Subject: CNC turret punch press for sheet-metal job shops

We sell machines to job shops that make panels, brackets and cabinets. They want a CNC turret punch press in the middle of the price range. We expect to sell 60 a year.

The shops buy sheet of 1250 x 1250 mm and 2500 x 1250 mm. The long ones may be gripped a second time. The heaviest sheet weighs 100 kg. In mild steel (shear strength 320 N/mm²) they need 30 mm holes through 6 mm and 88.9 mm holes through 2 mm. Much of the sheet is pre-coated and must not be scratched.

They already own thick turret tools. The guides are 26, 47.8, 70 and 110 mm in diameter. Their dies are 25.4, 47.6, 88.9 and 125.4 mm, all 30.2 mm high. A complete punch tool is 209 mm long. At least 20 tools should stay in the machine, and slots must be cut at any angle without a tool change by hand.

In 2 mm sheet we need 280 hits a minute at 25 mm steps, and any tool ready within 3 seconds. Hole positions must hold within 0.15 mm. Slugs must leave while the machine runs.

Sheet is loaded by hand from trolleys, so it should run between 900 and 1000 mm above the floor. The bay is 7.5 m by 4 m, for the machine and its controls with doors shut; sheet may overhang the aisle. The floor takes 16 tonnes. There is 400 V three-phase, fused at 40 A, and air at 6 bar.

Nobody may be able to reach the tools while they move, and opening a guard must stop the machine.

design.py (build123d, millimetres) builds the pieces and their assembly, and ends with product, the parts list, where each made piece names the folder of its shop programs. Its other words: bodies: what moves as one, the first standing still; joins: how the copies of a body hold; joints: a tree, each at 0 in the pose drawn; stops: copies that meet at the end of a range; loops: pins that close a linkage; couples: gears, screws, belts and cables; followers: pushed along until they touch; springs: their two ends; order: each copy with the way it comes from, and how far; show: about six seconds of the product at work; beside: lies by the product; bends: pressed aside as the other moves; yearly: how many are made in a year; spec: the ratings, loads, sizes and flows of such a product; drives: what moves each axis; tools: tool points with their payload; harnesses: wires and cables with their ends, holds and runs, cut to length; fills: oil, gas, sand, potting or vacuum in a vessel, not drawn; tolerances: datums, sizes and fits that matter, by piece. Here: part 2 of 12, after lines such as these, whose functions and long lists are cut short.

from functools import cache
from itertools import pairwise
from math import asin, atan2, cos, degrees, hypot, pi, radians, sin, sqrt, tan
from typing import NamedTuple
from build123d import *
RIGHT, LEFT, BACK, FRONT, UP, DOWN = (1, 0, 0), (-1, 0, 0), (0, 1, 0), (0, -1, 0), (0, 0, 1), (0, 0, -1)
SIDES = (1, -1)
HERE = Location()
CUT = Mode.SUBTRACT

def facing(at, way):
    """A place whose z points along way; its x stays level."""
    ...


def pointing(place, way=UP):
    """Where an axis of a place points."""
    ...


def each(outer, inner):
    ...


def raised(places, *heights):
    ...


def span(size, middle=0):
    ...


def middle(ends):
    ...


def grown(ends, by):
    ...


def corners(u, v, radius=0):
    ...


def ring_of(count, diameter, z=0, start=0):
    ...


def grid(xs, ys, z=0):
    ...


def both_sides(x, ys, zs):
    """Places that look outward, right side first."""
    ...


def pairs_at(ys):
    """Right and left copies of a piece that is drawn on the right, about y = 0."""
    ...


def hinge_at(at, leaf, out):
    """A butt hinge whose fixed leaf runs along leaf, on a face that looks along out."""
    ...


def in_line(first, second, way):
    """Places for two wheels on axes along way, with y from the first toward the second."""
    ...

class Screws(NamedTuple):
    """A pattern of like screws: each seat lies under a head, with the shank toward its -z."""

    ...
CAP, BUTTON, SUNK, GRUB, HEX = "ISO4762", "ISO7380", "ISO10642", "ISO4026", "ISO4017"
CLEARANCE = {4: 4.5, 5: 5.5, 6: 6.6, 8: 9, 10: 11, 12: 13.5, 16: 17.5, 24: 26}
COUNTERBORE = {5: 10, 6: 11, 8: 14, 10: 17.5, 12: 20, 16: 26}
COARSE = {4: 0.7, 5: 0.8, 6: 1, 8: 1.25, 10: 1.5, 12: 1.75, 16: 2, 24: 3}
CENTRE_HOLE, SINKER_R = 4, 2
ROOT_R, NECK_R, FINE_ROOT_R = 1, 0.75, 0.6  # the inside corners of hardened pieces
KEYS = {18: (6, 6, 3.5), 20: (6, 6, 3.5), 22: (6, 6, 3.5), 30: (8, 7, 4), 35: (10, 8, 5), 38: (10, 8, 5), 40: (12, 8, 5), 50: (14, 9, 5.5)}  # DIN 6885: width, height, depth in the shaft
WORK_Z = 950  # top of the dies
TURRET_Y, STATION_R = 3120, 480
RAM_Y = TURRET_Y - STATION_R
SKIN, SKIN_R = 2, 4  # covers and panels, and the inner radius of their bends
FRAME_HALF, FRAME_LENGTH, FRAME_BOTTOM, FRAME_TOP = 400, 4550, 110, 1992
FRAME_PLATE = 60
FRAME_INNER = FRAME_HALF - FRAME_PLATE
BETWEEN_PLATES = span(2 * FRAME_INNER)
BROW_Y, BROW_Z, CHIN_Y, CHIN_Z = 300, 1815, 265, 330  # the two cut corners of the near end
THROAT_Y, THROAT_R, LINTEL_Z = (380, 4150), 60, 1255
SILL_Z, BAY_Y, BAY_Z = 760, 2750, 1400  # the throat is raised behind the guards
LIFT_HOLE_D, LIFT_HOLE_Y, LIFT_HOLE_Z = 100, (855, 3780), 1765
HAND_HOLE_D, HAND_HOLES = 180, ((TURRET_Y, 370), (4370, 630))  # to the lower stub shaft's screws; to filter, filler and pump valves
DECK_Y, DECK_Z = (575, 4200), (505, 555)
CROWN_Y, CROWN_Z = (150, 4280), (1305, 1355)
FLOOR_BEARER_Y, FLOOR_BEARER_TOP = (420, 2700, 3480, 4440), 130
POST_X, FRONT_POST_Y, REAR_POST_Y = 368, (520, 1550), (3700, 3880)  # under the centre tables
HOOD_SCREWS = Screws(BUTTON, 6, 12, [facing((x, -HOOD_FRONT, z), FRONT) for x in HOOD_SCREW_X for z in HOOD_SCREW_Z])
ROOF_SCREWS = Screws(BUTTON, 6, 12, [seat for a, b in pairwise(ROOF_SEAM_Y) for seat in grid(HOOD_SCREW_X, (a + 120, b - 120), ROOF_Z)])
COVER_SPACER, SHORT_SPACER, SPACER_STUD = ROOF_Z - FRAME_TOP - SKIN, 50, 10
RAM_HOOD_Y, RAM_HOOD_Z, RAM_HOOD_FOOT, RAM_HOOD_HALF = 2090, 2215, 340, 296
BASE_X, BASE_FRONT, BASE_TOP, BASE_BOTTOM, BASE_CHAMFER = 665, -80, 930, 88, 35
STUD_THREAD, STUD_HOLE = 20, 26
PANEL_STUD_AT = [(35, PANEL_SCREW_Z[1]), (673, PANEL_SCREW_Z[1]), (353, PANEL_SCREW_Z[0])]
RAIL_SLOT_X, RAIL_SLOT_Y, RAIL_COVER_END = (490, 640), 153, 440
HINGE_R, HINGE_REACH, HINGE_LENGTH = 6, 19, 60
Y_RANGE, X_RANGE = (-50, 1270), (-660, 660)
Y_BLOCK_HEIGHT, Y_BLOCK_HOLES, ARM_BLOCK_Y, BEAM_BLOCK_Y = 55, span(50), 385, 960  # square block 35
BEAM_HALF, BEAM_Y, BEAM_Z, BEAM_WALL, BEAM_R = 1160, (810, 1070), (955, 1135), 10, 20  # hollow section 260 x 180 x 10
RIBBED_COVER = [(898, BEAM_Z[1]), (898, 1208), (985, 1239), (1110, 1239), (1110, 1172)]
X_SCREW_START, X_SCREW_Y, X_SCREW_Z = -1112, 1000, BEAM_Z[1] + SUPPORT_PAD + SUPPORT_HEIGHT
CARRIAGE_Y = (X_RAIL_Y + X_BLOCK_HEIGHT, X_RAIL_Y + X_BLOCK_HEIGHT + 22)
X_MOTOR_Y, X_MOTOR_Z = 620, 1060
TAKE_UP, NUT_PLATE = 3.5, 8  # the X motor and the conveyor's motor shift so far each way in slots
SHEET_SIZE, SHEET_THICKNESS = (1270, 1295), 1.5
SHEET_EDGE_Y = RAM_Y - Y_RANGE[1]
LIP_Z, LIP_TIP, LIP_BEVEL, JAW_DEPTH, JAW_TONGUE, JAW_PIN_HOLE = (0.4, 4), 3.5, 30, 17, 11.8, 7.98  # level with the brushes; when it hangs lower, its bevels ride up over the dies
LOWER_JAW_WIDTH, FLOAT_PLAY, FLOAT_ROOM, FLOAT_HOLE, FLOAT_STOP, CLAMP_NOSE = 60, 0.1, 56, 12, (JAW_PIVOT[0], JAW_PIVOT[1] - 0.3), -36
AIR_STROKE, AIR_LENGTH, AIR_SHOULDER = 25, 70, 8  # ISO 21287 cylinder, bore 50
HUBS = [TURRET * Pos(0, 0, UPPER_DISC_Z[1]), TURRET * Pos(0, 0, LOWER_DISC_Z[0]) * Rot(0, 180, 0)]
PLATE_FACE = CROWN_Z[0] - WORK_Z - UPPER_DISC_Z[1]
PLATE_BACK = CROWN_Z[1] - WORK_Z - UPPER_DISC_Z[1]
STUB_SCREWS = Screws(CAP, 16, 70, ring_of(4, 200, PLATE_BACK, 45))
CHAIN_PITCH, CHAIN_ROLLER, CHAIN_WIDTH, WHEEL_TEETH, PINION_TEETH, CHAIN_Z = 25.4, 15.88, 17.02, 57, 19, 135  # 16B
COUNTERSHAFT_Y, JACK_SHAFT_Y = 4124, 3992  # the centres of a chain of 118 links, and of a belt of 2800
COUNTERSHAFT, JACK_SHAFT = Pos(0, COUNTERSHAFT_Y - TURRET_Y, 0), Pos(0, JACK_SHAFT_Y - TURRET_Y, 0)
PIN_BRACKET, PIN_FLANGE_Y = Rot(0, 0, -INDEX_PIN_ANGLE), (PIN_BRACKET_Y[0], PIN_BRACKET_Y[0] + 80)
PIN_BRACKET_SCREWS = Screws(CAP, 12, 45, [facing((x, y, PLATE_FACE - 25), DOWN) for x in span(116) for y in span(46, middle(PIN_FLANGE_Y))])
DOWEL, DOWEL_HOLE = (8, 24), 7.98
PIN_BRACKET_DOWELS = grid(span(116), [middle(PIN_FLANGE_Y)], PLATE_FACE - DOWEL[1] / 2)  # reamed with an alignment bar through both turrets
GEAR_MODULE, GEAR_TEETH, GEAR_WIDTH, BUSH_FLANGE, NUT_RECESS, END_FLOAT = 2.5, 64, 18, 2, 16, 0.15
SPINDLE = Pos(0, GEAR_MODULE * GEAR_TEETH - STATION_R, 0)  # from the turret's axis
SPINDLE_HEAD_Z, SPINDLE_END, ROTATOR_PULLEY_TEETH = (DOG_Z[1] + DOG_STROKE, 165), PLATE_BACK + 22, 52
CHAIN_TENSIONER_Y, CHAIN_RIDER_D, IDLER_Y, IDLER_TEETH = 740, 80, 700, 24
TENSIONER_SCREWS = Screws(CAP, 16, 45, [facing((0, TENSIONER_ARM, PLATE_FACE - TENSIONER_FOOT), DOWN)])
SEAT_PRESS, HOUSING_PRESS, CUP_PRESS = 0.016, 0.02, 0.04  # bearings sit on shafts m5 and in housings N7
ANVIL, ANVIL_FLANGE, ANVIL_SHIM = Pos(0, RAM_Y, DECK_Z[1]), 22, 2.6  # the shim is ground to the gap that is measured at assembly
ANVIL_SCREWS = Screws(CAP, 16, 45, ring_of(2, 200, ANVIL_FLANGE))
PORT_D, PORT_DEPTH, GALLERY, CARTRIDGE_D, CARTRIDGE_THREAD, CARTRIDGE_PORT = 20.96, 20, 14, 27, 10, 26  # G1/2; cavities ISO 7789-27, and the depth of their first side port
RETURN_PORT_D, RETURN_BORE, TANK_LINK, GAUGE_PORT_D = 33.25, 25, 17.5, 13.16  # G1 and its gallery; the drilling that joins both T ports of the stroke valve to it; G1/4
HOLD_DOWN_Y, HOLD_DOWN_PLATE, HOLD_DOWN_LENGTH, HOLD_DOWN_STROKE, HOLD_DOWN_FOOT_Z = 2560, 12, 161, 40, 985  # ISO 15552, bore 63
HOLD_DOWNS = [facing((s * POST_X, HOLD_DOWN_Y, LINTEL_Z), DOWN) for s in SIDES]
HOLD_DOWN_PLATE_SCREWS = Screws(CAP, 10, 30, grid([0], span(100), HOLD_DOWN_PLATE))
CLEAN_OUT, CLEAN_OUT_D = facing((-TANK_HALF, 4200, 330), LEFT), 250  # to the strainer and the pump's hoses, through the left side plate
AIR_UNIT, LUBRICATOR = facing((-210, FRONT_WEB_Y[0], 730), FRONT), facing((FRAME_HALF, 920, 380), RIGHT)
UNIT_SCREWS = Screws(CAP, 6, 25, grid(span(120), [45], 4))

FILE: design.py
# ---------------------------------------------------------------- Sizes: tables

TABLE_X, TABLE_Y, TABLE_TOP, TABLE_PLATE, TRIM = (600, 1287), (1260, 4010), 920, 5, 3
BRUSH_BASE, BRUSH_TOP, BRUSH_PITCH, BRUSH_ROW = 12, WORK_Z + LIP_Z[1], 40, 9  # the bristles carry the sheet clear of the dies, and give under the stripper
TUBE_Z, TUBE_WIDTH, TUBE_WALL, INNER_TUBE_X = (835, TABLE_TOP - TABLE_PLATE), 40, 6, 643  # hollow section 80 x 40 x 6
OUTER_TUBE_X = TABLE_X[1] - TUBE_WIDTH / 2
TABLE_ARM_Y, TABLE_ARM_Z, ARM_FLANGE, REAR_ARM_MITRE = (1400, 2600, 3820), (755, TUBE_Z[0]), 20, 55
TABLE_ARM_SCREWS = Screws(CAP, 16, 45, [facing((FRAME_HALF + ARM_FLANGE, y, 720), RIGHT) for y in span(90)])  # the gusset's heel bears on the frame below them
ARM_GUSSET, ARM_GUSSET_TOE, ARM_GUSSET_HEEL = 12, 640, 610  # thickness; how far out under the arm, and how far down the flange
SIDE_BAR_X, SIDE_BAR_Y, SIDE_BAR_Z = (1193, 1218), (650, 2826), (745, 891)
LEAF_X, LEAF_Y, LEAF_GAP, LEAF_BARE, LEAF_SWING = 690, (2830, 3630), 3, 30, 100  # the leaf lifts for tool changes
LEAF_HINGE_X, LEAF_STOP, LEAF_STOP_REBATE = (800, 1180), (300, 25), 10  # the stop is a square bar between the hinges
LEAF_HINGES = [hinge_at((s * x, LEAF_Y[1], TABLE_TOP + HINGE_R), BACK, UP) for s in SIDES for x in LEAF_HINGE_X]
TRIM_SCREW_Y, TRIM_SCREW_Z = (1320, 1500, 1765, 2030, 2295, 2560, 2790), (858, 888)
TRIM_SCREWS = Screws(BUTTON, 6, 12, both_sides(TABLE_X[1] + TRIM, TRIM_SCREW_Y, TRIM_SCREW_Z))
REAR_TRIM_SCREWS = Screws(BUTTON, 6, 12, both_sides(TABLE_X[1] + TRIM, (3680, 3960), TRIM_SCREW_Z[1:]))
LEAF_TRIM_SCREWS = Screws(BUTTON, 6, 12, both_sides(TABLE_X[1] + TRIM, (3305,), TRIM_SCREW_Z[1:]))
HANDLE_LENGTH, HANDLE_HEIGHT = 200, 44
HANDLE_FEET = [facing((x, 0, 0), DOWN) for x in span(HANDLE_LENGTH - 21)]
HANDLE_SCREWS = Screws(CAP, 6, 70, raised(HANDLE_FEET, TRIM + TUBE_WIDTH))  # from behind the leaf's tube
LEAF_HANDLES = both_sides(TABLE_X[1] + TRIM, [2935], [852])
LEAF_KNOBS = [facing((s * OUTER_TUBE_X, LEAF_Y[1] - 25, TUBE_Z[0]), DOWN) for s in SIDES]
BACK_RAIL_Z = 980
SHELF_X, SHELF_Y, SHELF_Z = (BASE_X + 2, 1285), (632, TABLE_Y[0] - 3), (894, 935)
SHELF_BAR_Z, SHELF_BEARER_Y = (836, SIDE_BAR_Z[1]), (720, 1152)
SHELF_HOLES = grid((950, 1235), span(580, middle(SHELF_Y)), SHELF_Z[1])
SHELF_BOLTS = Screws(HEX, 10, 40, [facing((SIDE_BAR_X[1], 0, z), RIGHT) for z in (780, 826)])
SHELF_BAR_BOLTS = Screws(CAP, 10, 30, [facing((middle(SIDE_BAR_X), SIDE_BAR_Y[0] - 8, middle(SHELF_BAR_Z)), FRONT)])
CENTRE_PLATE, CENTRE_HALF, CENTRE_WIDE, CENTRE_STEP_Y = 10, 508, TABLE_X[0] - 2, 2400
CENTRE_FRONT_Y, CENTRE_REAR_Y, TURRET_HOLE_D = (RAIL_COVER_END + 2, 2950), (3290, 3920), 1164
NUT_SLOT_HALF, NUT_SLOT_Y = 28, (800, 2295)
CENTRE_SCREWS = Screws(SUNK, 8, 25, grid(span(2 * POST_X), FRONT_POST_Y + REAR_POST_Y, TABLE_TOP))
PUCKS = grid((POST_X, -POST_X), [HOLD_DOWN_Y], TABLE_TOP)
PUCK_SCREWS = Screws(CAP, 8, 30, [Pos(0, 0, 8)])
BRUSH_SEAT_Z = TABLE_TOP + BRUSH_BASE
LEAF_BRUSH_Y = (LEAF_Y[0] + LEAF_GAP, LEAF_Y[1] - LEAF_BARE)
SIDE_BRUSH_SCREWS = Screws(BUTTON, 5, 16, grid([s * x for s in SIDES for x in (720, 1140)], (1315, 2755, 3835), BRUSH_SEAT_Z - 1))
LEAF_BRUSH_SCREWS = Screws(BUTTON, 5, 16, grid((780, 1200), [middle(LEAF_BRUSH_Y)], BRUSH_SEAT_Z - 1))
CENTRE_BRUSH_SCREWS = Screws(BUTTON, 5, 16, grid(span(900), (1300, 2450, 3780), BRUSH_SEAT_Z - 3))
TURRET_BRUSH_SCREWS = Screws(CAP, 6, 25, ring_of(3, 480, BRUSH_SEAT_Z - WORK_Z))
BRUSH_SPACERS = raised(TURRET_BRUSH_SCREWS.seats, SKIN - BRUSH_BASE)
GAUGE_PAD, GAUGE_PIN_D, GAUGE_PLAY = 70, 20, 0.03
GAUGE = Pos(-1080, 1520, TUBE_Z[1] - GAUGE_PAD)
# Each time the clamps have been shut, the carriage runs their lower jaws over a sensor behind the sheet's edge, and the controller bars hits where it found them
CLAMP_SENSOR, CLAMP_SENSOR_D, CLAMP_SENSOR_Z = Pos(110, SHEET_EDGE_Y + CLAMP_NOSE / 2, TABLE_TOP), 18, (-35, 25)

# ---------------------------------------------------------------- Sizes: turret guards

GUARD_X, GUARD_Y, GUARD_Z, GUARD_CHAMFER = 630, (2500, 4200), (1005, 1700), 110
GUARD_DOOR_Y, GUARD_SWING = span(1300, middle(GUARD_Y)), 85
GUARD_KNEE_X, GUARD_KNEE_Z = GUARD_X - GUARD_CHAMFER, GUARD_Z[1] - GUARD_CHAMFER
WINDOW_Y, WINDOW_Z, WINDOW_R, GLAZING = (2900, 3325), (1078, 1318), 40, 12
WINDOWS = both_sides(GUARD_X, [middle(WINDOW_Y)], [middle(WINDOW_Z)])
GUARD_HANDLES = both_sides(GUARD_X, [middle(WINDOW_Y)], [1034])
GUARD_HANDLE_SCREWS = Screws(BUTTON, 6, 12, raised(HANDLE_FEET, SKIN))  # from inside the door
GUARD_HINGES = [hinge_at((s * (FRAME_HALF + HINGE_R), y, GUARD_Z[1] + HINGE_R), UP, (s, 0, 0)) for s in SIDES for y in span(1100, middle(GUARD_Y))]
CHEEK_SCREWS = Screws(BUTTON, 8, 20, [facing((s * (FRAME_HALF + SKIN), middle(GUARD_Y) + way * (y - middle(GUARD_Y)), z), (s, 0, 0))
                                      for s in SIDES for way in SIDES for y, z in ((2528, 1300), (2655, 1672))])
GUARD_POST_X, GUARD_POST_Y, GUARD_POST_Z = (GUARD_X - SKIN - 25, GUARD_X - SKIN), (2632, 2712), (1020, 1560)
GUARD_POST_BOLTS = Screws(HEX, 12, 25, both_sides(GUARD_X, [middle(GUARD_POST_Y)], (1130, 1410, 1495)))
STRUT_FOOT, STRUT_HEAD, STRUT_EYE, STRUT_TUBE = (614, 1100), (470, 1560), 22, 290  # x, z of the gas spring's eyes
STRUT_Y = GUARD_POST_Y[1] + STRUT_EYE / 2 + 0.5
DOOR_RIB, DOOR_RIB_Y = 10, (GUARD_POST_Y[1] + STRUT_EYE + 1, GUARD_DOOR_Y[1] - 45)
RIB_PLUG_WELDS = [facing((GUARD_KNEE_X + down, y + DOOR_RIB / 2, GUARD_Z[1] - down), (1, 0, 1)) for y in DOOR_RIB_Y for down in (50, 85)]
DOOR_TUBE, DOOR_TUBE_AT = (40, 2), (530, 1600)  # diameter and wall; x and z
STRUT_LENGTH = hypot(STRUT_HEAD[0] - STRUT_FOOT[0], STRUT_HEAD[1] - STRUT_FOOT[1])
STRUTS = [Plane((s * STRUT_FOOT[0], STRUT_Y, STRUT_FOOT[1]), x_dir=BACK, z_dir=(s * (STRUT_HEAD[0] - STRUT_FOOT[0]), 0, STRUT_HEAD[1] - STRUT_FOOT[1])).location for s in SIDES]
GUARD_PIVOT = Vector(FRAME_HALF + HINGE_R, GUARD_Z[1] + HINGE_R)
STRUT_STROKE = round((GUARD_PIVOT + (Vector(STRUT_HEAD) - GUARD_PIVOT).rotate(Axis.Z, GUARD_SWING) - Vector(STRUT_FOOT)).length - STRUT_LENGTH + 0.05, 1)
GUARD_SWITCHES = [facing((s * GUARD_POST_X[0], GUARD_POST_Y[1] - 12, 1548), (-s, 0, 0)) * Rot(0, 0, 90 + 90 * s) for s in SIDES]  # x points to the door
GUARD_SWITCH_SCREWS = Screws(BUTTON, 5, 16, grid((-22, 0), [0], 7))
GUARD_BOLT, GUARD_BOLT_D, GUARD_BOLT_Z, GUARD_BOLT_STROKE = facing((0, 0, 8), RIGHT), 10, (20, 43), 10  # a spring shoots it into the door's rib
# A gas spring bears half of each table leaf's weight, and holds it up; a switch in the table's tube looks at its lug
LEAF_STRUT_HEAD, LEAF_STRUT_LEAN, STRUT_BAR, STRUT_LUG = Vector(LEAF_Y[1] - 120, 890), 30, (40, 20), (12, 150, 50)
LEAF_STRUT_FOOT = LEAF_STRUT_HEAD - Vector(LEAF_STRUT_LEAN, sqrt(STRUT_LENGTH**2 - LEAF_STRUT_LEAN**2))
STRUT_BAR_X = INNER_TUBE_X + TUBE_WIDTH / 2 + STRUT_BAR[0]
STRUT_LUG_X = STRUT_BAR_X + STRUT_EYE + 1
LEAF_STRUTS = [Plane((s * middle((STRUT_BAR_X, STRUT_LUG_X)), LEAF_STRUT_FOOT.X, LEAF_STRUT_FOOT.Y), x_dir=RIGHT, z_dir=(0, *tuple(LEAF_STRUT_HEAD - LEAF_STRUT_FOOT)[:2])).location for s in SIDES]
LEAF_SWITCHES, LEAF_SWITCH_D = both_sides(INNER_TUBE_X - TUBE_WIDTH / 2, [3410], [880]), 18
LEAF_SWITCH_LEAD = facing((0, -9, -11), FRONT)
# Fixed guards shut the throat behind the sheet's way and under the tables
SKIRT_X, SKIRT_Y, SKIRT_Z, SKIRT_FOOT = CENTRE_WIDE, span(880, TURRET_Y), (755, TABLE_TOP - CENTRE_PLATE - 2), 715
SKIRT_SCREWS = Screws(BUTTON, 8, 20, both_sides(FRAME_HALF + SKIN, span(640, TURRET_Y), [SKIRT_FOOT + 16]))
DRIVE_GUARD_Y, DRIVE_GUARD_TOP = (RAM_Y + SHEET_SIZE[1] + 10, THROAT_Y[1] + 40), 1530
DRIVE_GUARD_SCREWS = Screws(BUTTON, 8, 20, [facing((s * (FRAME_HALF + SKIN), y, z), (s, 0, 0)) for s in SIDES for y, z in ((3655, SKIRT_FOOT + 16), (4172, 900), (4050, 1480))])

# ---------------------------------------------------------------- Sizes: cabinet, pedestal, conveyor

CABINET_HALF, CABINET_Y, CABINET_Z, CABINET_LIP = 450, (FRAME_LENGTH, 5560), (50, 2250), 30
CABINET_DOOR_X, CABINET_CHAMFER, CABINET_SWING, GASKET_WIDTH = (455, 580), 30, 180, 15
CABINET_SCREWS = Screws(HEX, 12, 25, [facing((x, CABINET_Y[0] + SKIN, z), BACK) for x in span(2 * FRAME_HALF - FRAME_PLATE) for z in (300, 1850)])
CABINET_FEET = grid(span(740), [CABINET_Y[1] - 90], CABINET_Z[0])
CABINET_FOOT_BOLTS = Screws(HEX, 12, 25, [Pos(0, 0, SKIN)])
CABINET_HINGES = [hinge_at((s * middle((CABINET_HALF, CABINET_DOOR_X[0])), CABINET_Y[1] + HINGE_R, z), (-s, 0, 0), BACK) for s in SIDES for z in (300, 1150, 2000)]
CABINET_LOCKS = [facing((s * CABINET_DOOR_X[1], 4640, z), (s, 0, 0)) * Rot(0, 0, 90 - 90 * s) for s in SIDES for z in (1135, 2000)]
CABINET_LOCK_REACH = CABINET_DOOR_X[1] - CABINET_HALF + SKIN
CAM_LENGTH, CAM_THICKNESS = 76, 4
GEAR_PLATE, GEAR_PLATE_Z = 3, (200, 2150)
SERVO_DRIVES = [facing((-GEAR_PLATE / 2, y, 1750), LEFT) for y in range(4780, 5341, 186)]
CONTROLLER = facing((GEAR_PLATE / 2, middle(CABINET_Y), 1050), RIGHT)
DRIVE_SCREWS = Screws(BUTTON, 6, 12, grid([0], span(360), 3))
# Power gear stands on the left face of the gear plate, control gear on its right
RAIL_LENGTH, RAIL_Y, RAIL_Z, DUCT_Y, DUCT_Z = 400, 5150, {-1: 1300, 1: 1480}, 5060, {-1: 1120, 1: 1335}
DUCT_SIZE, DUCT_PITCH, DUCT_SLOT = (660, 40, 60), 22.5, 17


def on_gear_plate(side, y, z):
    return facing((side * GEAR_PLATE / 2, y, z), (side, 0, 0))


def on_rail(side, *slots):
    """Each device stands over a slot of the duct."""
    return [on_gear_plate(side, DUCT_Y + slot * DUCT_PITCH, RAIL_Z[side]) for slot in slots]


DIN_RAILS, DUCTS = ([on_gear_plate(s, y, z[s]) for s in SIDES] for y, z in ((RAIL_Y, RAIL_Z), (DUCT_Y, DUCT_Z)))
RAIL_SCREWS, DUCT_SCREWS = Screws(BUTTON, 6, 12, grid(span(RAIL_LENGTH - 20), [0], 1)), Screws(BUTTON, 6, 12, grid(span(DUCT_SIZE[0] - 120), [0], 2))
SMALL_STARTERS, LARGE_STARTERS, SUPPLY_BREAKER, BUSBAR = on_rail(-1, -2, 0), on_rail(-1, 2, 4), on_rail(-1, 6), on_rail(-1, 2)  # conveyor, cooler; pump, servo drives
SAFETY_RELAY, POWER_SUPPLY, FUSE_STRIP, EARTH_STRIP = on_rail(1, -2), on_rail(1, 8), on_rail(1, 2), on_rail(-1, 10)
EARTH_TABS = [facing((s * (CABINET_DOOR_X[1] - SKIN), 5400, 520), (-s, 0, 0)) for s in SIDES]
DEVICE_WIDTH, DEVICE_TOP, STARTER_FOOT, POLE_PITCH = 45, 48, -100, 14
BOARD_SIZE = (210, 130)
BOARD = on_gear_plate(1, 4820, 1480) * Pos(0, 0, SHORT_SPACER)
BOARD_SCREWS = Screws(BUTTON, 6, 12, grid(*(span(size - 18) for size in BOARD_SIZE), SKIN))
MAIN_SWITCH, MAINS_GLAND, FILTER_FAN, OUTLET_FILTER = (facing((x, CABINET_Y[1], z), BACK) for x, z in ((-220, 1450), (-220, 900), (-220, 500), (220, 1950)))
FILTER_CUTOUT = 223
CABLE_ENTRY = (160, 80)
CABLE_ENTRIES = {name: facing((0, CABINET_Y[0] + SKIN, z), BACK) for name, z in (("Lower entry", 1100), ("Upper entry", 1750))}
ENTRY_WINDOWS = grid(span(400)[::-1], [0])
ENTRY_CABLES = {  # a split plate shuts each pair of windows, and seals round their cables: power on the left and signals on the right, with their diameters
    "Lower entry": ({"Pump motor": 11.5, "Y motor": 13, "Conveyor motor": 6.5, "X motor": 13},
                    {"Lower pin": 4.5, "Left leaf": 4.5, "Level": 4.5, "Lower trunk": 11.5, "Right leaf": 4.5, "Lower dog": 4.5, "Clamp sensor": 4.5, "Upper pin": 4.5}),
    "Upper entry": ({"Oil cooler": 6.5}, {"Upper trunk": 10.5, "Stroke valve": 6.5, "Ram transducer": 6}),
}
PLATE_GROMMET = on_gear_plate(1, 5470, 1230)
CONSOLE_X, CONSOLE_Y, CONSOLE_Z, CONSOLE_CHAMFER, CONSOLE_WALL = 640, (4720, 5400), (1080, 1890), 25, 3
CONSOLE = facing((CONSOLE_X, middle(CONSOLE_Y), middle(CONSOLE_Z)), RIGHT)
CONSOLE_STUDS, CONSOLE_STAND = grid(span(580), span(700), -CONSOLE_WALL), CONSOLE_X - CONSOLE_WALL - CABINET_DOOR_X[1]
CONSOLE_SCREWS = Screws(BUTTON, 6, 12, [facing((0, 0, -CONSOLE_STAND - SKIN), DOWN)])
CNC_PANEL, CNC_SIZE = CONSOLE * Pos(0, 110, 0), (600, 385)
SCREEN, SCREEN_Z, SCREEN_ROOM = ((-235, 110), (-115, 150)), (6, 9), 1.5
CNC_SCREWS = Screws(BUTTON, 5, 16, grid(span(CNC_SIZE[0] - 20), span(CNC_SIZE[1] - 20), 12))
BUTTON_PANEL, BUTTON_PANEL_SIZE = CONSOLE * Pos(0, -190, 0), (580, 158)
BUTTON_PANEL_SCREWS = Screws(BUTTON, 5, 16, grid(span(BUTTON_PANEL_SIZE[0] - 20), span(BUTTON_PANEL_SIZE[1] - 20), SKIN))
PANEL_STOP, PANEL_SELECTORS, PANEL_BUTTONS = Pos(-210, 30, SKIN), grid((70, 170), [28], SKIN), grid((-210, -90, 70, 170), [-42], SKIN)

PEDESTAL, PEDESTAL_SIZE, PEDESTAL_SLOPE, PEDESTAL_FOOT, PEDESTAL_WALL = Pos(1829, 700, 0), (240, 110, 995), 20, 10, 3
PEDESTAL_TOP, PEDESTAL_LID = Pos(0, 0, PEDESTAL_SIZE[2]) * Rot(-PEDESTAL_SLOPE, 0, 0), 5
PEDESTAL_SCREWS = Screws(BUTTON, 5, 16, [facing((x, 0, z), FRONT) for x in span(196) for z in range(197, 927, 243)])
PEDESTAL_HOLE = facing((-75, 0, PEDESTAL_SCREWS.seats[2].position.Z), FRONT)
PEDESTAL_STOP, PEDESTAL_SELECTOR, PEDESTAL_START = (Pos(x, 55, PEDESTAL_LID) for x in (58, -16, -72))
PEDESTAL_INLET = facing((-PEDESTAL_SIZE[0] / 2, PEDESTAL_SIZE[1] / 2, 45), LEFT)
FOOT_SWITCH = Pos(1097, 1143, 0) * Rot(0, 0, 132)
HOOD_GLANDS = [Pos(x, y, RAM_HOOD_Z) for x, y in ((25, 4330), (-15, 4355))]  # turret and rotator motor
ROOF_GLANDS = [Pos(x, 4610, CABINET_Z[1]) for x in (-400, -350)]
GLAND_Z, GLAND_HOLE, CONDUIT_D = (-12, 28), 32.5, 24.4

CONVEYOR_HALF, CONVEYOR_SIDE, CONVEYOR_SLOPE = 156, 10, 10
CONVEYOR_BELOW, CONVEYOR_ABOVE, CONVEYOR_NOSE = 52, 83, 200  # the trough, from the line of the drums
CONVEYOR_Z = FLOOR_BEARER_TOP + CONVEYOR_BELOW
CONVEYOR_KNEE_Y, CONVEYOR_TAIL_Y, CONVEYOR_RISE = 340, 2800, 830
INCLINE = Pos(0, CONVEYOR_KNEE_Y, CONVEYOR_Z) * Rot(-CONVEYOR_SLOPE, 0, 0)
DRUMS = [INCLINE * Pos(0, -CONVEYOR_RISE, 0), Pos(0, CONVEYOR_TAIL_Y, CONVEYOR_Z)]
DRUM_D, SLAT_PITCH, SLAT_BELT = 56, 50.8, (300, 4)
DRUM_TEETH, SLAT_ROLLER, SLAT_ROLLER_X, DRUM_WHEEL_X = 5, 11, (128, 147), (132, 143)  # the drums' sprockets take the rollers of the belt's side chains
SLAT_R = SLAT_PITCH / 2 / sin(pi / DRUM_TEETH)
DRUM_SLOTS = [drum * Rot(lean, 0, 0) for drum, lean in zip(DRUMS, (130, -35))]  # the head drum goes in from below, the tail drum from above
CONVEYOR_HOLES = [INCLINE * facing((0, y, CONVEYOR_ABOVE - 22), RIGHT) for y in span(65, -550)]  # for a chute or a cover
CONVEYOR_OUTER = CONVEYOR_HALF + CONVEYOR_SIDE
DRUM_BEARINGS, TAIL_TAKE_UP = each(DRUMS, both_sides(CONVEYOR_OUTER, [0], [0])), 10  # the tail's bearings swing so far each way to tension the belt
DRUM_BEARING_SCREWS = Screws(BUTTON, 8, 20, grid([0], span(78), 12))  # UCFA 204
CONVEYOR_LUG_SCREWS = Screws(CAP, 10, 30, grid(span(380), FLOOR_BEARER_Y[:1], FLOOR_BEARER_TOP + CONVEYOR_SIDE))
HEAD_COVER_Y, HEAD_COVER_Z = (-1230, -975), (-12, 8)  # along and above the incline
CHAIN_CASE = [(-342, 352), (-838, 475), (-880, 310), (-480, 115), (-342, 115)]
CHAIN_PLATE_X, DRIVE_CHAIN_X = (273, 278), 300
CHAIN_CASE_X = CHAIN_PLATE_X[1] + SHORT_SPACER + SKIN
CHAIN_CASE_SCREWS = Screws(BUTTON, 6, 12, [facing((CHAIN_CASE_X, y, z), RIGHT) for y, z in ((-400, 190), (-820, 440))])
CHAIN_PLATE_STAYS = [(-375, 290), (-585, 360)]
CHAIN_PLATE_SCREWS = Screws(CAP, 10, 30, [facing((CHAIN_PLATE_X[1], y, z), RIGHT) for y, z in CHAIN_PLATE_STAYS])
CONVEYOR_MOTOR = facing((CHAIN_PLATE_X[0], -750, 315), RIGHT)
CONVEYOR_MOTOR_SCREWS = Screws(CAP, 6, 25, ring_of(4, 104, CHAIN_PLATE_X[1] - CHAIN_PLATE_X[0], 45))
DRIVE_CHAIN, DRIVE_TEETH = (12.7, 8.51, 7.75), 17  # 08B: pitch, roller, inner width
DRIVE_GRUBS = Screws(GRUB, 6, 10, [facing((0, 22.5, -12), BACK)])
DRUM_KEY_Z = span(28, DRIVE_CHAIN_X - 10)
DRIVE_SPROCKETS = in_line(*((DRIVE_CHAIN_X, wheel.position.Y, wheel.position.Z) for wheel in (CONVEYOR_MOTOR, DRUMS[0])), RIGHT)

# ---------------------------------------------------------------- Sizes: ways for cables and hoses

TRAY_X, TRAY_Y, TRAY_Z = (230, 310), (1300, 4150), (DECK_Z[1], DECK_Z[1] + 65)
TRAY_TIE_Y, TRAY_TIE_Z, TIE_HOLE = range(1400, 4001, 260), range(TRAY_Z[0] + 15, TRAY_Z[1], 14), 5
SIDE_PASS, BULKHEAD_PASS = (840, 660), (230, 640)  # y, z in the side plates; x, z in the bulkhead
DECK_PASS, CROWN_PASSES = (200, 2780), ((240, 300), (290, 2560), (-290, 2560), (290, 3900))
VALVE_TERMINALS = [Pos(200, 2835, CROWN_Z[1]), facing((FRAME_HALF, 620, 450), RIGHT)]
TERMINAL_HEIGHT, TERMINAL_VALVE_X, TERMINAL_PORT_Y = 60, (-48, -16, 16, 48), (-35, -15)
FITTING, ADAPTER = 8, 26  # what they stand out of their ports
AIR_PORTS = [facing((32.5 + FITTING, 0, z), RIGHT) for z in (-9, 7 - AIR_LENGTH)]  # G1/8
HOLD_DOWN_PORTS = [facing((16, -37.5 - FITTING, HOLD_DOWN_PLATE + z), FRONT) for z in (17, HOLD_DOWN_LENGTH - 17)]  # G3/8
LINK_SIZE, LINK_ROOM, LINK_PITCH, Y_CHAIN_R, Y_CHAIN_LINKS = (36, 36), 26, 45, 115, 16  # links in the lower strand
Y_CHAIN_X, Y_CHAIN_Y, Y_BUNDLE, BEAM_INLET_Y = -135, 875, 22, 995
NUT_SLOTS = grid((0, Y_CHAIN_X), [0])
Y_CHAIN_Z = span(2 * Y_CHAIN_R, DECK_Z[1] + LINK_SIZE[1] / 2 + Y_CHAIN_R)
Y_CHAIN_ENDS = [facing((Y_CHAIN_X, Y_CHAIN_Y + shift, z), FRONT) for shift, z in zip((Y_RANGE[1] / 2, 0), Y_CHAIN_Z)]  # fixed, moving
HANGER_TOP, HANGER_TONGUE, HANGER_WIDTH = BEAM_Z[0] - Y_CHAIN_Z[1], LINK_SIZE[1] / 2 + 5, 30
HANGER = [(-18, -10), (HANGER_TOP, -10), (HANGER_TOP, 10), (HANGER_TONGUE + 10, 10, 9), (HANGER_TONGUE + 10, 100), (-18, 100)]
HANGER_SCREWS = Screws(CAP, 8, 25, [Pos(Y_CHAIN_X, Y_CHAIN_Y, BEAM_Z[0] + BEAM_WALL)])
Y_CHAIN_BEND = 10 + Y_CHAIN_LINKS * LINK_PITCH  # from the fixed end
CHAIN_END_SCREWS = Screws(BUTTON, 5, 16, [facing((0, HANGER_TONGUE + 10, z), BACK) for z in (26, 42)])  # through the hanger's tongue
BEAM_MOTOR_PASS, BEAM_AIR_PASS, COVER_PASS = (-745, X_MOTOR_Z), (630, X_SCREW_Y), (520, 1205)
AIR_RAIL_Y, AIR_RAIL_Z, AIR_RAIL_INLET_X = (CARRIAGE_Y[1], CARRIAGE_Y[1] + 17), (1115, 1135), 465
AIR_RAIL_SCREWS = Screws(CAP, 6, 25, [facing((x, AIR_RAIL_Y[1], middle(AIR_RAIL_Z)), BACK) for x in span(400)])
CLAMP_STEP, AIR_SOCKET_X = 76, (90, 72)  # a clamp is set along the dovetail, and plugged into the pair of sockets beside it
X_BUNDLE, X_LINK_SIZE, X_LINK_ROOM, X_CHAIN_R, X_CHAIN_LINKS = (12, 12), (30, 16), (24, 12), 48, 19  # two hoses, a grease tube and a cable; links in the upper strand
X_LINK_PITCH, X_LOOP_X, X_LOOP_Y = 19.5, 330, CARRIAGE_Y[1] + 1 + X_LINK_SIZE[0] / 2
X_LOOP_Z, X_CHAIN_BEND = span(2 * X_CHAIN_R, AIR_RAIL_Z[1] + X_LINK_SIZE[1] / 2 + X_CHAIN_R), 10 + X_CHAIN_LINKS * X_LINK_PITCH
X_LOOP_ENDS = [facing((X_LOOP_X, X_LOOP_Y, z), LEFT) for z in X_LOOP_Z[::-1]]  # fixed, moving
Y_CHAIN_STAND = Y_CHAIN_Z[0] - DECK_Z[1]
LINE_CLAMP_SCREWS = Screws(BUTTON, 5, 16, [Y_CHAIN_ENDS[0] * facing((0, 4 - Y_CHAIN_STAND, -21), BACK), facing((X_LOOP_X, RIBBED_COVER[-1][0] + 8, 1212), BACK),
                                           facing((X_LOOP_X, AIR_RAIL_Y[1] + 8, AIR_RAIL_Z[0] + 8), BACK)])
DISTRIBUTOR_SIZE = (80, 30, 24)
DISTRIBUTORS = [Pos(Y_CHAIN_X, 928, BEAM_Z[1]), facing((0, CARRIAGE_Y[0], middle(BEAM_Z)), FRONT)]  # grease for the Y axis, under the ribbed cover; for the X axis, between its rails
DISTRIBUTOR_SCREWS = Screws(CAP, 6, 25, grid(span(50), [0], 16))
DISTRIBUTOR_PASSES = each(DISTRIBUTORS[:1], grid((85, -85), [0]))
Y_BLOCK_PORT, X_BLOCK_PORT, BALL_NUT_PORT = facing((0, -68, 38), FRONT), facing((0, -61, 36), FRONT), facing((46.5, 0, -7), RIGHT)
BALL_NUT_FACE_PORT = facing((39, 0, -14), DOWN)  # the Y nut is greased here, clear of the energy chain
GREASE_HOLE, GREASE_WALL_Z, GREASE_DROP_Y = 18, 995, (ARM_BLOCK_Y + 110, BEAM_BLOCK_Y - 110)  # through the beam's front wall; down through the arm's sole and the beam's floor
NUT_GREASE_DROP = (Y_CHAIN_X + 8, Y_CHAIN_Y + 22)  # behind the chain hanger
CONSOLE_TIES = [facing((CABINET_HALF, CABINET_Y[1] - CABINET_LIP + 3, 1800), RIGHT), facing((CABINET_DOOR_X[1] - SKIN, 5365, 1300), LEFT)]  # on the rear wall's lip, and behind the console
CABLE_PASS, LEAF_PASS = (1060, SIDE_PASS[1]), (3600, SIDE_PASS[1])
JUNCTION_BOXES = [Pos(-200, 2835, CROWN_Z[1]), facing((FRAME_HALF, 880, 215), RIGHT)]
BOX_SOCKETS, BOX_TRUNK = grid(range(-60, 61, 24), (-32, 8), 44), facing((90, -12, 18), RIGHT)  # M12
REED_LEAD, HOLD_DOWN_LEAD = facing((0, -38.5, -12), FRONT), facing((0, 42, HOLD_DOWN_PLATE + 55), BACK)
DOG_LEAD = facing((0, 10, SPINDLE_END + 58), BACK)

# ---------------------------------------------------------------- Features

SKETCH_PLANES = {"x": (Plane.YZ, RIGHT), "y": (Plane.XZ, BACK), "z": (Plane.XY, UP)}


def block(x, y, z, mode=Mode.ADD, at=(HERE,)):
    """A box between two values on each axis."""
    with Locations(*each(at, [Pos(middle(x), middle(y), middle(z))])):
        Box(abs(x[1] - x[0]), abs(y[1] - y[0]), abs(z[1] - z[0]), mode=mode)


def barrel(d, z, at=(HERE,), mode=Mode.ADD):
    """A cylinder between two heights on the z of each place."""
    with Locations(*each(at, [Pos(0, 0, middle(z))])):
        Cylinder(d / 2, abs(z[1] - z[0]), mode=mode)


def bore(d, z, at=(HERE,)):
    barrel(d, z, at, CUT)


def octagon(side, cut):
    a, b = side / 2, side / 2 - cut
    return [(a, -b), (a, b), (b, a), (-b, a), (-a, b), (-a, -b), (-b, -a), (b, -a)]


def hexagon(flats):
    return [(flats / sqrt(3) * cos(k * pi / 3), flats / sqrt(3) * sin(k * pi / 3)) for k in range(6)]


def outline(points):
    """A sketch through corners (u, v) or (u, v, radius)."""
    with BuildSketch(mode=Mode.PRIVATE) as sketch:
        with BuildLine():
            Polyline(*[p[:2] for p in points], close=True)
        make_face()
        for u, v, radius in (p for p in points if len(p) > 2 and p[2]):
            fillet(sketch.vertices().sort_by_distance((u, v, 0))[0], radius)
    return sketch.sketch


def prism(axis, section, ends, mode=Mode.ADD, at=(HERE,)):
    """A section, (y, z), (x, z) or (x, y), extruded between two values on the axis."""
    plane, way = SKETCH_PLANES[axis]
    sketch = outline(section) if isinstance(section, list) else section
    faces = [place * Pos(Vector(way) * min(ends)) * plane.location * face for place in at for face in sketch.faces()]
    extrude(faces, amount=abs(ends[1] - ends[0]), dir=pointing(at[0], way), mode=mode)


def turned(points, mode=Mode.ADD):
    """A profile of (diameter, z) revolved about z."""
    revolve(Plane.XZ * outline([(p[0] / 2, *p[1:]) for p in points]), Axis.Z, mode=mode)


def shaft(start, *steps, lead=1, hole=0):
    """Steps of (diameter, up to z) from start upward, with a lead-in at both ends."""
    points, z = [], start
    for d, to in steps:
        points += [(d, z), (d, to)]
        z = to
    first, last = steps[0][0], steps[-1][0]
    turned([(hole, start), (first - 2 * lead, start), (first, start + lead), *points[1:-1], (last, z - lead), (last - 2 * lead, z), (hole, z)])


def clear(screws, counterbore=0):
    """Clearance holes; counterbore is the depth from the face down to the seat."""
    bore(CLEARANCE[screws.d], (-screws.length, 0), screws.seats)
    if counterbore:
        bore(COUNTERBORE[screws.d], (0, counterbore), screws.seats)
    if screws.standard == SUNK:
        rim = 1.12 * screws.d
        with Locations(*screws.seats):
            Cone(0, rim, rim, align=(Align.CENTER, Align.CENTER, Align.MAX), mode=CUT)


def tap(screws, spare=3):
    """Threaded holes that run some pitches past the screws' tips."""
    bore(screws.d, (-screws.length - spare * COARSE[screws.d], 0), screws.seats)


def spacer_seats(places, length):
    """Threads for the spacers under a cover, spot-faced to suit their length."""
    feet = raised(places, -SKIN - length)
    bore(12, (0, length), feet)
    bore(6, (-SPACER_STUD - 5, 0), feet)


def slots(d, z, at):
    """Holes that let a motor shift along y."""
    with BuildSketch(mode=Mode.PRIVATE) as section:
        SlotCenterToCenter(2 * TAKE_UP, d)
    prism("x", section.sketch, z, CUT, [Pos(0, place.position.Y, place.position.Z) for place in at])

def groove(diameters, z):
    turned(corners(diameters, z), CUT)


def relief(d, pitch, shoulder, way=1):
    """The undercut between a shoulder and its outside thread."""
    groove((round(d - 1.6 * pitch, 1), d + 0.2), (shoulder, shoulder + way * 2 * pitch))


def neck(d, shoulder, way=1, pitch=1):
    """The rounded undercut of a hardened piece, in which the grinding wheel or a thread runs out."""
    floor, last = d - 2 * NECK_R * pitch, shoulder + way * 2 * pitch
    turned([(d + 0.2, shoulder), (floor, shoulder, NECK_R), (floor, last, NECK_R), (d + 0.2, last)], CUT)


def round_seat(d, z):
    """A counterbore with a radius at its floor."""
    turned([(0, z[0]), (d, z[0], FINE_ROOT_R), (d, z[1]), (0, z[1])], CUT)


def tie_holes(place):
    bore(TIE_HOLE, (-SKIN, 0), each([place], grid(span(16), [0])))


def centre_hole(z, way=UP):
    """For the tailstock, 60 degrees, in an end that looks along way."""
    with Locations(facing((0, 0, z), way)):
        Cone(0, CENTRE_HOLE / 2, CENTRE_HOLE * cos(pi / 6), align=(Align.CENTER, Align.CENTER, Align.MAX), mode=CUT)


def passages(holes, point=118):
    """Each is a mouth, a diameter and a depth; galleries end in the drill's point."""
    for mouth, d, depth in holes:
        bore(d, (-depth, 0), [mouth])
        if d <= GALLERY or d == TANK_LINK:
            with Locations(mouth * Pos(0, 0, -depth)):
                Cone(0, d / 2, d / 2 / tan(radians(point / 2)), align=(Align.CENTER, Align.CENTER, Align.MAX), mode=CUT)


def key_seat(d, z, mode=CUT, at=(HERE,)):
    """The round-ended pocket of a parallel key on +y of a shaft, or the key itself."""
    width, height, depth = KEYS[d]
    with BuildSketch(mode=Mode.PRIVATE) as section:
        with Locations((0, middle(z))):
            SlotOverall(abs(z[1] - z[0]), width, rotation=90)
    prism("y", section.sketch, (d / 2 - depth, d / 2 - depth + height), mode, at)


def keyed_bore(d, z):
    width, height, depth = KEYS[d]
    bore(d, z)
    block(span(width), (0, d / 2 - depth + height + 0.3), z, CUT)


def sunk_keyway(d):
    """Its round corners lie beyond the key."""
    width, height, depth = KEYS[d]
    return corners(span(width), (0, d / 2 - depth + height + SINKER_R), SINKER_R)  # deeper than DIN 6885


def shaft_socket(d, depth, top):
    bore(d, (top - depth, top))
    prism("z", sunk_keyway(d), (top - depth, top), CUT)


def sides_of(loop):
    return list(zip(loop, loop[1:] + loop[:1]))


def normal_of(loop):
    return sum((a.cross(b) for a, b in sides_of(loop)), Vector()).normalized()


def set_back(loop, normal, backs):
    """The loop with each side moved inward by its own amount."""
    ways = [(b - a).normalized() for a, b in sides_of(loop)]
    points = []
    for k, corner in enumerate(loop):
        before, after = corner + normal.cross(ways[k - 1]) * backs[k - 1], corner + normal.cross(ways[k]) * backs[k]
        turn = ways[k - 1].cross(ways[k]).dot(normal)
        points.append(before + ways[k - 1] * ((after - before).cross(ways[k]).dot(normal) / turn))
    return points


def bend_radius(t):
    return SKIN_R if t == SKIN else t if t < 8 else 1.5 * t


def fold(t, inside, *facets, beside=(), seam=0.2):
    """One bent blank of thickness t. Facets are the flats of its outer face, with sharp corners.

    Each facet is bent from the first earlier one that shares an edge with it; other shared edges are open seams.
    inside is a point behind the first facet. beside are the facets of other blanks that are welded to its edges, corner to corner.
    """
    loops, r = [[Vector(p) for p in facet] for facet in facets], bend_radius(t)

    def shared(i, j):
        return next(((m, n) for m, (a, b) in enumerate(sides_of(loops[i])) for n, (c, d) in enumerate(sides_of(loops[j])) if (a, b) in ((c, d), (d, c))), None)

    if normal_of(loops[0]).dot(Vector(inside) - loops[0][0]) > 0:
        loops[0].reverse()
    parents = {}
    for j in range(1, len(loops)):
        parents[j] = i = next(i for i in range(j) if shared(i, j))
        m, n = shared(i, j)
        if loops[i][m] == loops[j][n]:
            loops[j].reverse()
    normals, backs, bends = [normal_of(loop) for loop in loops], [[0] * len(loop) for loop in loops], []
    for i, j in ((i, j) for j in parents for i in range(j) if shared(i, j)):
        m, n = shared(i, j)
        a, b = sides_of(loops[i])[m]
        way, angle = (b - a).normalized(), normals[i].get_angle(normals[j])
        convex = normals[i].cross(normals[j]).dot(way) > 0
        slant = tan(radians(angle / 2))
        backs[i][m] = backs[j][n] = slant * (r + t * convex) if parents[j] == i else slant * t + seam
        if parents[j] == i:
            bends.append((i, m, j, n, way, angle, convex))
    for other in ([Vector(p) for p in facet] for facet in beside):
        for i, m in ((i, m) for i, loop in enumerate(loops) for m, (a, b) in enumerate(sides_of(loop)) if a in other and b in other):
            angle = normals[i].get_angle(normal_of(other))
            backs[i][m] = t * tan(radians(min(angle, 180 - angle) / 2))
    flats = [set_back(*one) for one in zip(loops, normals, backs)]
    solids = [Solid.extrude(Face(Wire.make_polygon(flat)), -t * normal) for flat, normal in zip(flats, normals)]
    for i, m, j, n, way, angle, convex in bends:
        (a, b), (d, c) = sides_of(flats[i])[m], sides_of(flats[j])[n]
        a, b, under = a + way * max((c - a).dot(way), 0), b + way * min((d - b).dot(way), 0), -t * normals[i]
        axis = Axis(a - (r + t) * normals[i], way) if convex else Axis(a + r * normals[i], -way)
        solids.append(Solid.revolve(Face(Wire.make_polygon([a, b, b + under, a + under])), angle, axis))
    add(solids[0].fuse(*solids[1:], tol=1e-4))


def lifted(axis, section, value):
    """A section's corners in space, at a value on the axis."""
    return [{"x": (value, p[0], p[1]), "y": (p[0], value, p[1]), "z": (p[0], p[1], value)}[axis] for p in section]


def between(a, b, closed=False):
    """The facets that join two rows of points."""
    return [[a[k], a[(k + 1) % len(a)], b[(k + 1) % len(a)], b[k]] for k in range(len(a) - (not closed))]


def channel(t, axis, section, ends):
    """A blank with parallel bends; section is its outer face."""
    near, far = lifted(axis, section, ends[0]), lifted(axis, section, ends[1])
    fold(t, near[2], *between(near, far))


def tray(t, axis, section, face, rim):
    """A panel at face, with a flange on every side that reaches rim."""
    panel, edge = lifted(axis, section, face), lifted(axis, section, rim)
    fold(t, edge[0], panel, *between(panel, edge, True))


def bevelled_box(y, z, face, rim, bevel, t=SKIN, lip=0, cap=False, stiles=False):
    """A box at x = face with bevels of 45 degrees and a lip at its rim: its panel with two sides, or the cap that is welded on above and below, or as both stiles."""
    panel = lifted("x", corners(grown(y, -bevel), grown(z, -bevel)), face)
    knee, edge = lifted("x", corners(y, z), face + (bevel if rim > face else -bevel)), lifted("x", corners(y, z), rim)
    walls = between(panel, knee, True) + between(knee, edge, True)
    if lip:
        walls += between(edge, lifted("x", corners(grown(y, -lip), grown(z, -lip)), rim), True)
    body = [panel, *walls[1 - stiles::2]]
    fold(t, edge[0], *(walls[2 - stiles::4] if cap else body), beside=body if cap else walls[stiles::2])


def polar(r, angle):
    return (r * cos(angle), r * sin(angle))


def wrap(r1, r2, centres):
    """The outline round two wheels: one at the origin, one at centres on y."""
    lean = asin((r1 - r2) / centres)
    (x1, y1), (x2, y2) = polar(r1, lean), polar(r2, lean)
    with BuildSketch(mode=Mode.PRIVATE) as sketch:
        with BuildLine():
            ThreePointArc((-x1, y1), (0, -r1), (x1, y1))
            Line((x1, y1), (x2, centres + y2))
            ThreePointArc((x2, centres + y2), (0, centres + r2), (-x2, centres + y2))
            Line((-x2, centres + y2), (-x1, y1))
        make_face()
    return sketch.sketch


def band(r1, r2, centres, thickness, z):
    prism("z", wrap(r1 + thickness, r2 + thickness, centres), z)
    prism("z", wrap(r1, r2, centres), z, CUT)


def sprocket_radius(teeth, pitch):
    return pitch / 2 / sin(pi / teeth)


def sprocket_flare(teeth):
    """Few teeth need wide gaps for the rollers to swing in."""
    return radians(max(25, 180 / teeth + 14))


def sprocket_teeth(teeth, pitch, roller, z, start=0):
    """A toothed disc with a gap at start from +y."""
    r, seat, flare = sprocket_radius(teeth, pitch), 0.505 * roller, sprocket_flare(teeth)
    with BuildSketch(mode=Mode.PRIVATE) as gap:
        with BuildLine():
            x, y = polar(seat, -flare)
            ThreePointArc((-x, r + y), (0, r - seat), (x, r + y))
            Polyline((x, r + y), (x + roller * tan(flare), r + y + roller), (-x - roller * tan(flare), r + y + roller), (-x, r + y))
        make_face()
    barrel(round(2 * r + 0.8 * roller), z)
    prism("z", gap.sketch, z, CUT, ring_of(teeth, 0, start=start))


def roller_chain(teeth, pitch, roller, width, centres):
    r1, r2 = (sprocket_radius(n, pitch) for n in teeth)
    plate, height, lean = 0.14 * pitch, 0.82 * pitch, asin((r1 - r2) / centres)
    for s in SIDES:
        band(r1 - height / 2, r2 - height / 2, centres, height, (s * width / 2, s * (width / 2 + plate)))
    first, second = ([polar(r, pi / 2 + 2 * pi * k / n) for k in range(n)] for r, n in zip((r1, r2), teeth))
    seated = [(x, y) for x, y in first if y < r1 * sin(lean)] + [(x, y + centres) for x, y in second if y > r2 * sin(lean)]
    start, end = Vector(polar(r1, lean)), Vector(polar(r2, lean)) + Vector(0, centres)
    links = round((end - start).length / pitch)
    strands = [(s * p.X, p.Y) for s in SIDES for p in (start + (end - start) * (k / links) for k in range(1, links))]
    barrel(roller, span(width), [Pos(*p) for p in seated + strands])


def pulley_radius(teeth):
    return (8 * teeth / pi - 1.37) / 2  # 8M


def pulley_teeth(teeth, z):
    r = pulley_radius(teeth)
    barrel(2 * r, z)
    bore(5.2, z, ring_of(teeth, 2 * r - 1.6))


def tensioner_places(hub):
    """Both chains' riders lie outside the left strand and both belts' toothed idlers inside the right one, so that taking up slack turns above and below the same way."""
    wheel, pinion = (sprocket_radius(teeth, CHAIN_PITCH) for teeth in (WHEEL_TEETH, PINION_TEETH))
    lean = asin((wheel - pinion) / COUNTERSHAFT.position.Y)
    rider = (wheel + 0.41 * CHAIN_PITCH + CHAIN_RIDER_D / 2 - CHAIN_TENSIONER_Y * sin(lean)) / cos(lean)
    idler = pulley_radius(ROTATOR_PULLEY_TEETH) - pulley_radius(IDLER_TEETH)
    return hub * Pos(rider * pointing(hub, LEFT)[0], CHAIN_TENSIONER_Y), hub * Pos(idler * pointing(hub, RIGHT)[0], IDLER_Y) * Rot(0, 0, 180)


def gear_teeth(z, phase=0):
    """Involute teeth, 20 degrees, with round roots and 0.05 of backlash on each wheel; phase counts teeth from +x."""
    pitch = GEAR_MODULE * GEAR_TEETH / 2
    base, radii = pitch * cos(radians(20)), (pitch - 0.95 * GEAR_MODULE, pitch, pitch + GEAR_MODULE)

    def involute(r):
        roll = sqrt((r / base) ** 2 - 1)
        return roll - atan2(roll, 1)

    halves = [pi / 2 / GEAR_TEETH - 0.025 / pitch + involute(pitch) - involute(r) for r in radii]
    with BuildSketch(mode=Mode.PRIVATE) as wheel:
        with BuildLine():
            for k in range(GEAR_TEETH):
                at, step = 2 * pi * (k + phase) / GEAR_TEETH, 2 * pi / GEAR_TEETH
                rising, falling = ([polar(r, at + s * half) for r, half in zip(radii, halves)] for s in (-1, 1))
                add([Edge.make_three_point_arc(*rising), Edge.make_three_point_arc(rising[2], polar(radii[2], at), falling[2]),
                     Edge.make_three_point_arc(*falling[::-1]), Edge.make_three_point_arc(falling[0], polar(pitch - 1.25 * GEAR_MODULE, at + step / 2), polar(radii[0], at + step - halves[0]))])
        make_face()
    prism("z", wheel.sketch, z)


def mirrored(piece):
    with BuildPart() as part:
        add(piece)
        mirror(about=Plane.YZ, mode=Mode.REPLACE)
    return part.part


def plain_ring(inner, outer, z):
    with BuildPart() as part:
        barrel(outer, z)
        bore(inner, z)
    return part.part


# ---------------------------------------------------------------- Frame weldment


def side_plate(side):
    faces = (side * FRAME_INNER, side * FRAME_HALF)
    with BuildPart() as part:
        prism("x", [(0, CHIN_Z), (CHIN_Y, FRAME_BOTTOM), (FRAME_LENGTH, FRAME_BOTTOM), (FRAME_LENGTH, FRAME_TOP), (BROW_Y, FRAME_TOP), (0, BROW_Z)], faces)
        throat = [(THROAT_Y[0], SILL_Z), (THROAT_Y[1], SILL_Z), (THROAT_Y[1], BAY_Z), (BAY_Y, BAY_Z), (BAY_Y, LINTEL_Z), (THROAT_Y[0], LINTEL_Z)]
        prism("x", [(y, z, THROAT_R) for y, z in throat], faces, CUT)
        bore(LIFT_HOLE_D, (-FRAME_PLATE, 0), both_sides(FRAME_HALF, LIFT_HOLE_Y, [LIFT_HOLE_Z]))
        for y, z in HAND_HOLES:
            bore(HAND_HOLE_D, (-FRAME_PLATE, 0), both_sides(FRAME_HALF, [y], [z]))
        bore(60, (-FRAME_PLATE, 0), both_sides(FRAME_HALF, (SIDE_PASS[0], CABLE_PASS[0]), SIDE_PASS[1:]))
        bore(30, (-FRAME_PLATE, 0), both_sides(FRAME_HALF, *zip(LEAF_PASS)))
        if side < 0:
            bore(CLEAN_OUT_D + 50, (0, FRAME_HALF), [CLEAN_OUT])
        bore(12, (-STUD_THREAD - 6, 0), [facing((side * FRAME_HALF, y, z), (side, 0, 0)) for y, z in PANEL_STUD_AT])  # M12
        spacer_seats(HOOD_SCREWS.seats + ROOF_SCREWS.seats, COVER_SPACER)
        for screws in (TABLE_ARM_SCREWS.on(pairs_at(TABLE_ARM_Y)), CHEEK_SCREWS, DRIVE_GUARD_SCREWS, SKIRT_SCREWS, HOLD_DOWN_PLATE_SCREWS.on(HOLD_DOWNS), CABINET_SCREWS,
                       UNIT_SCREWS.on([LUBRICATOR, VALVE_TERMINALS[1], JUNCTION_BOXES[1]])):
            tap(screws)
    return part.part


def make_right_side_plate():
    return side_plate(1)


def make_left_side_plate():
    return side_plate(-1)


def turret_seats(hub):
    """What deck and crown plate both have: the stub shaft's pilot, the rotator's bearing seats, and threads for pin bracket and tensioners."""
    bore(100, (PLATE_FACE, PLATE_BACK), [hub])  # both are bored in one pass, after welding
    clear(STUB_SCREWS.on([hub]))
    bore(56, (PLATE_FACE, PLATE_BACK), [hub * SPINDLE])
    for seat in ((PLATE_FACE, PLATE_FACE + 16), (PLATE_BACK - 16, PLATE_BACK)):
        bore(62 - HOUSING_PRESS, seat, [hub * SPINDLE])  # bearing 6206
    tap(PIN_BRACKET_SCREWS.on([hub * PIN_BRACKET]))
    bore(DOWEL_HOLE, (0, DOWEL[1] + 3), each([hub * PIN_BRACKET], PIN_BRACKET_DOWELS))
    tap(TENSIONER_SCREWS.on(tensioner_places(hub)))


def make_deck():
    with BuildPart() as part:
        block(BETWEEN_PLATES, DECK_Y, DECK_Z)
        turret_seats(HUBS[1])
        bore(110, DECK_Z, [Pos(0, RAM_Y)])  # slugs
        bore(50, DECK_Z, [Pos(DECK_PASS)])
        tap(LINE_CLAMP_SCREWS)
        tap(ANVIL_SCREWS.on([ANVIL]))
        for y, outer, width in ((JACK_SHAFT_Y, 62, 16), (COUNTERSHAFT_Y, 80, 18)):  # bearings 6206 and 6208
            bore(outer - HOUSING_PRESS, (DECK_Z[1] - width, DECK_Z[1]), [Pos(0, y)])
            bore(outer - 6, DECK_Z, [Pos(0, y)])
    return part.part
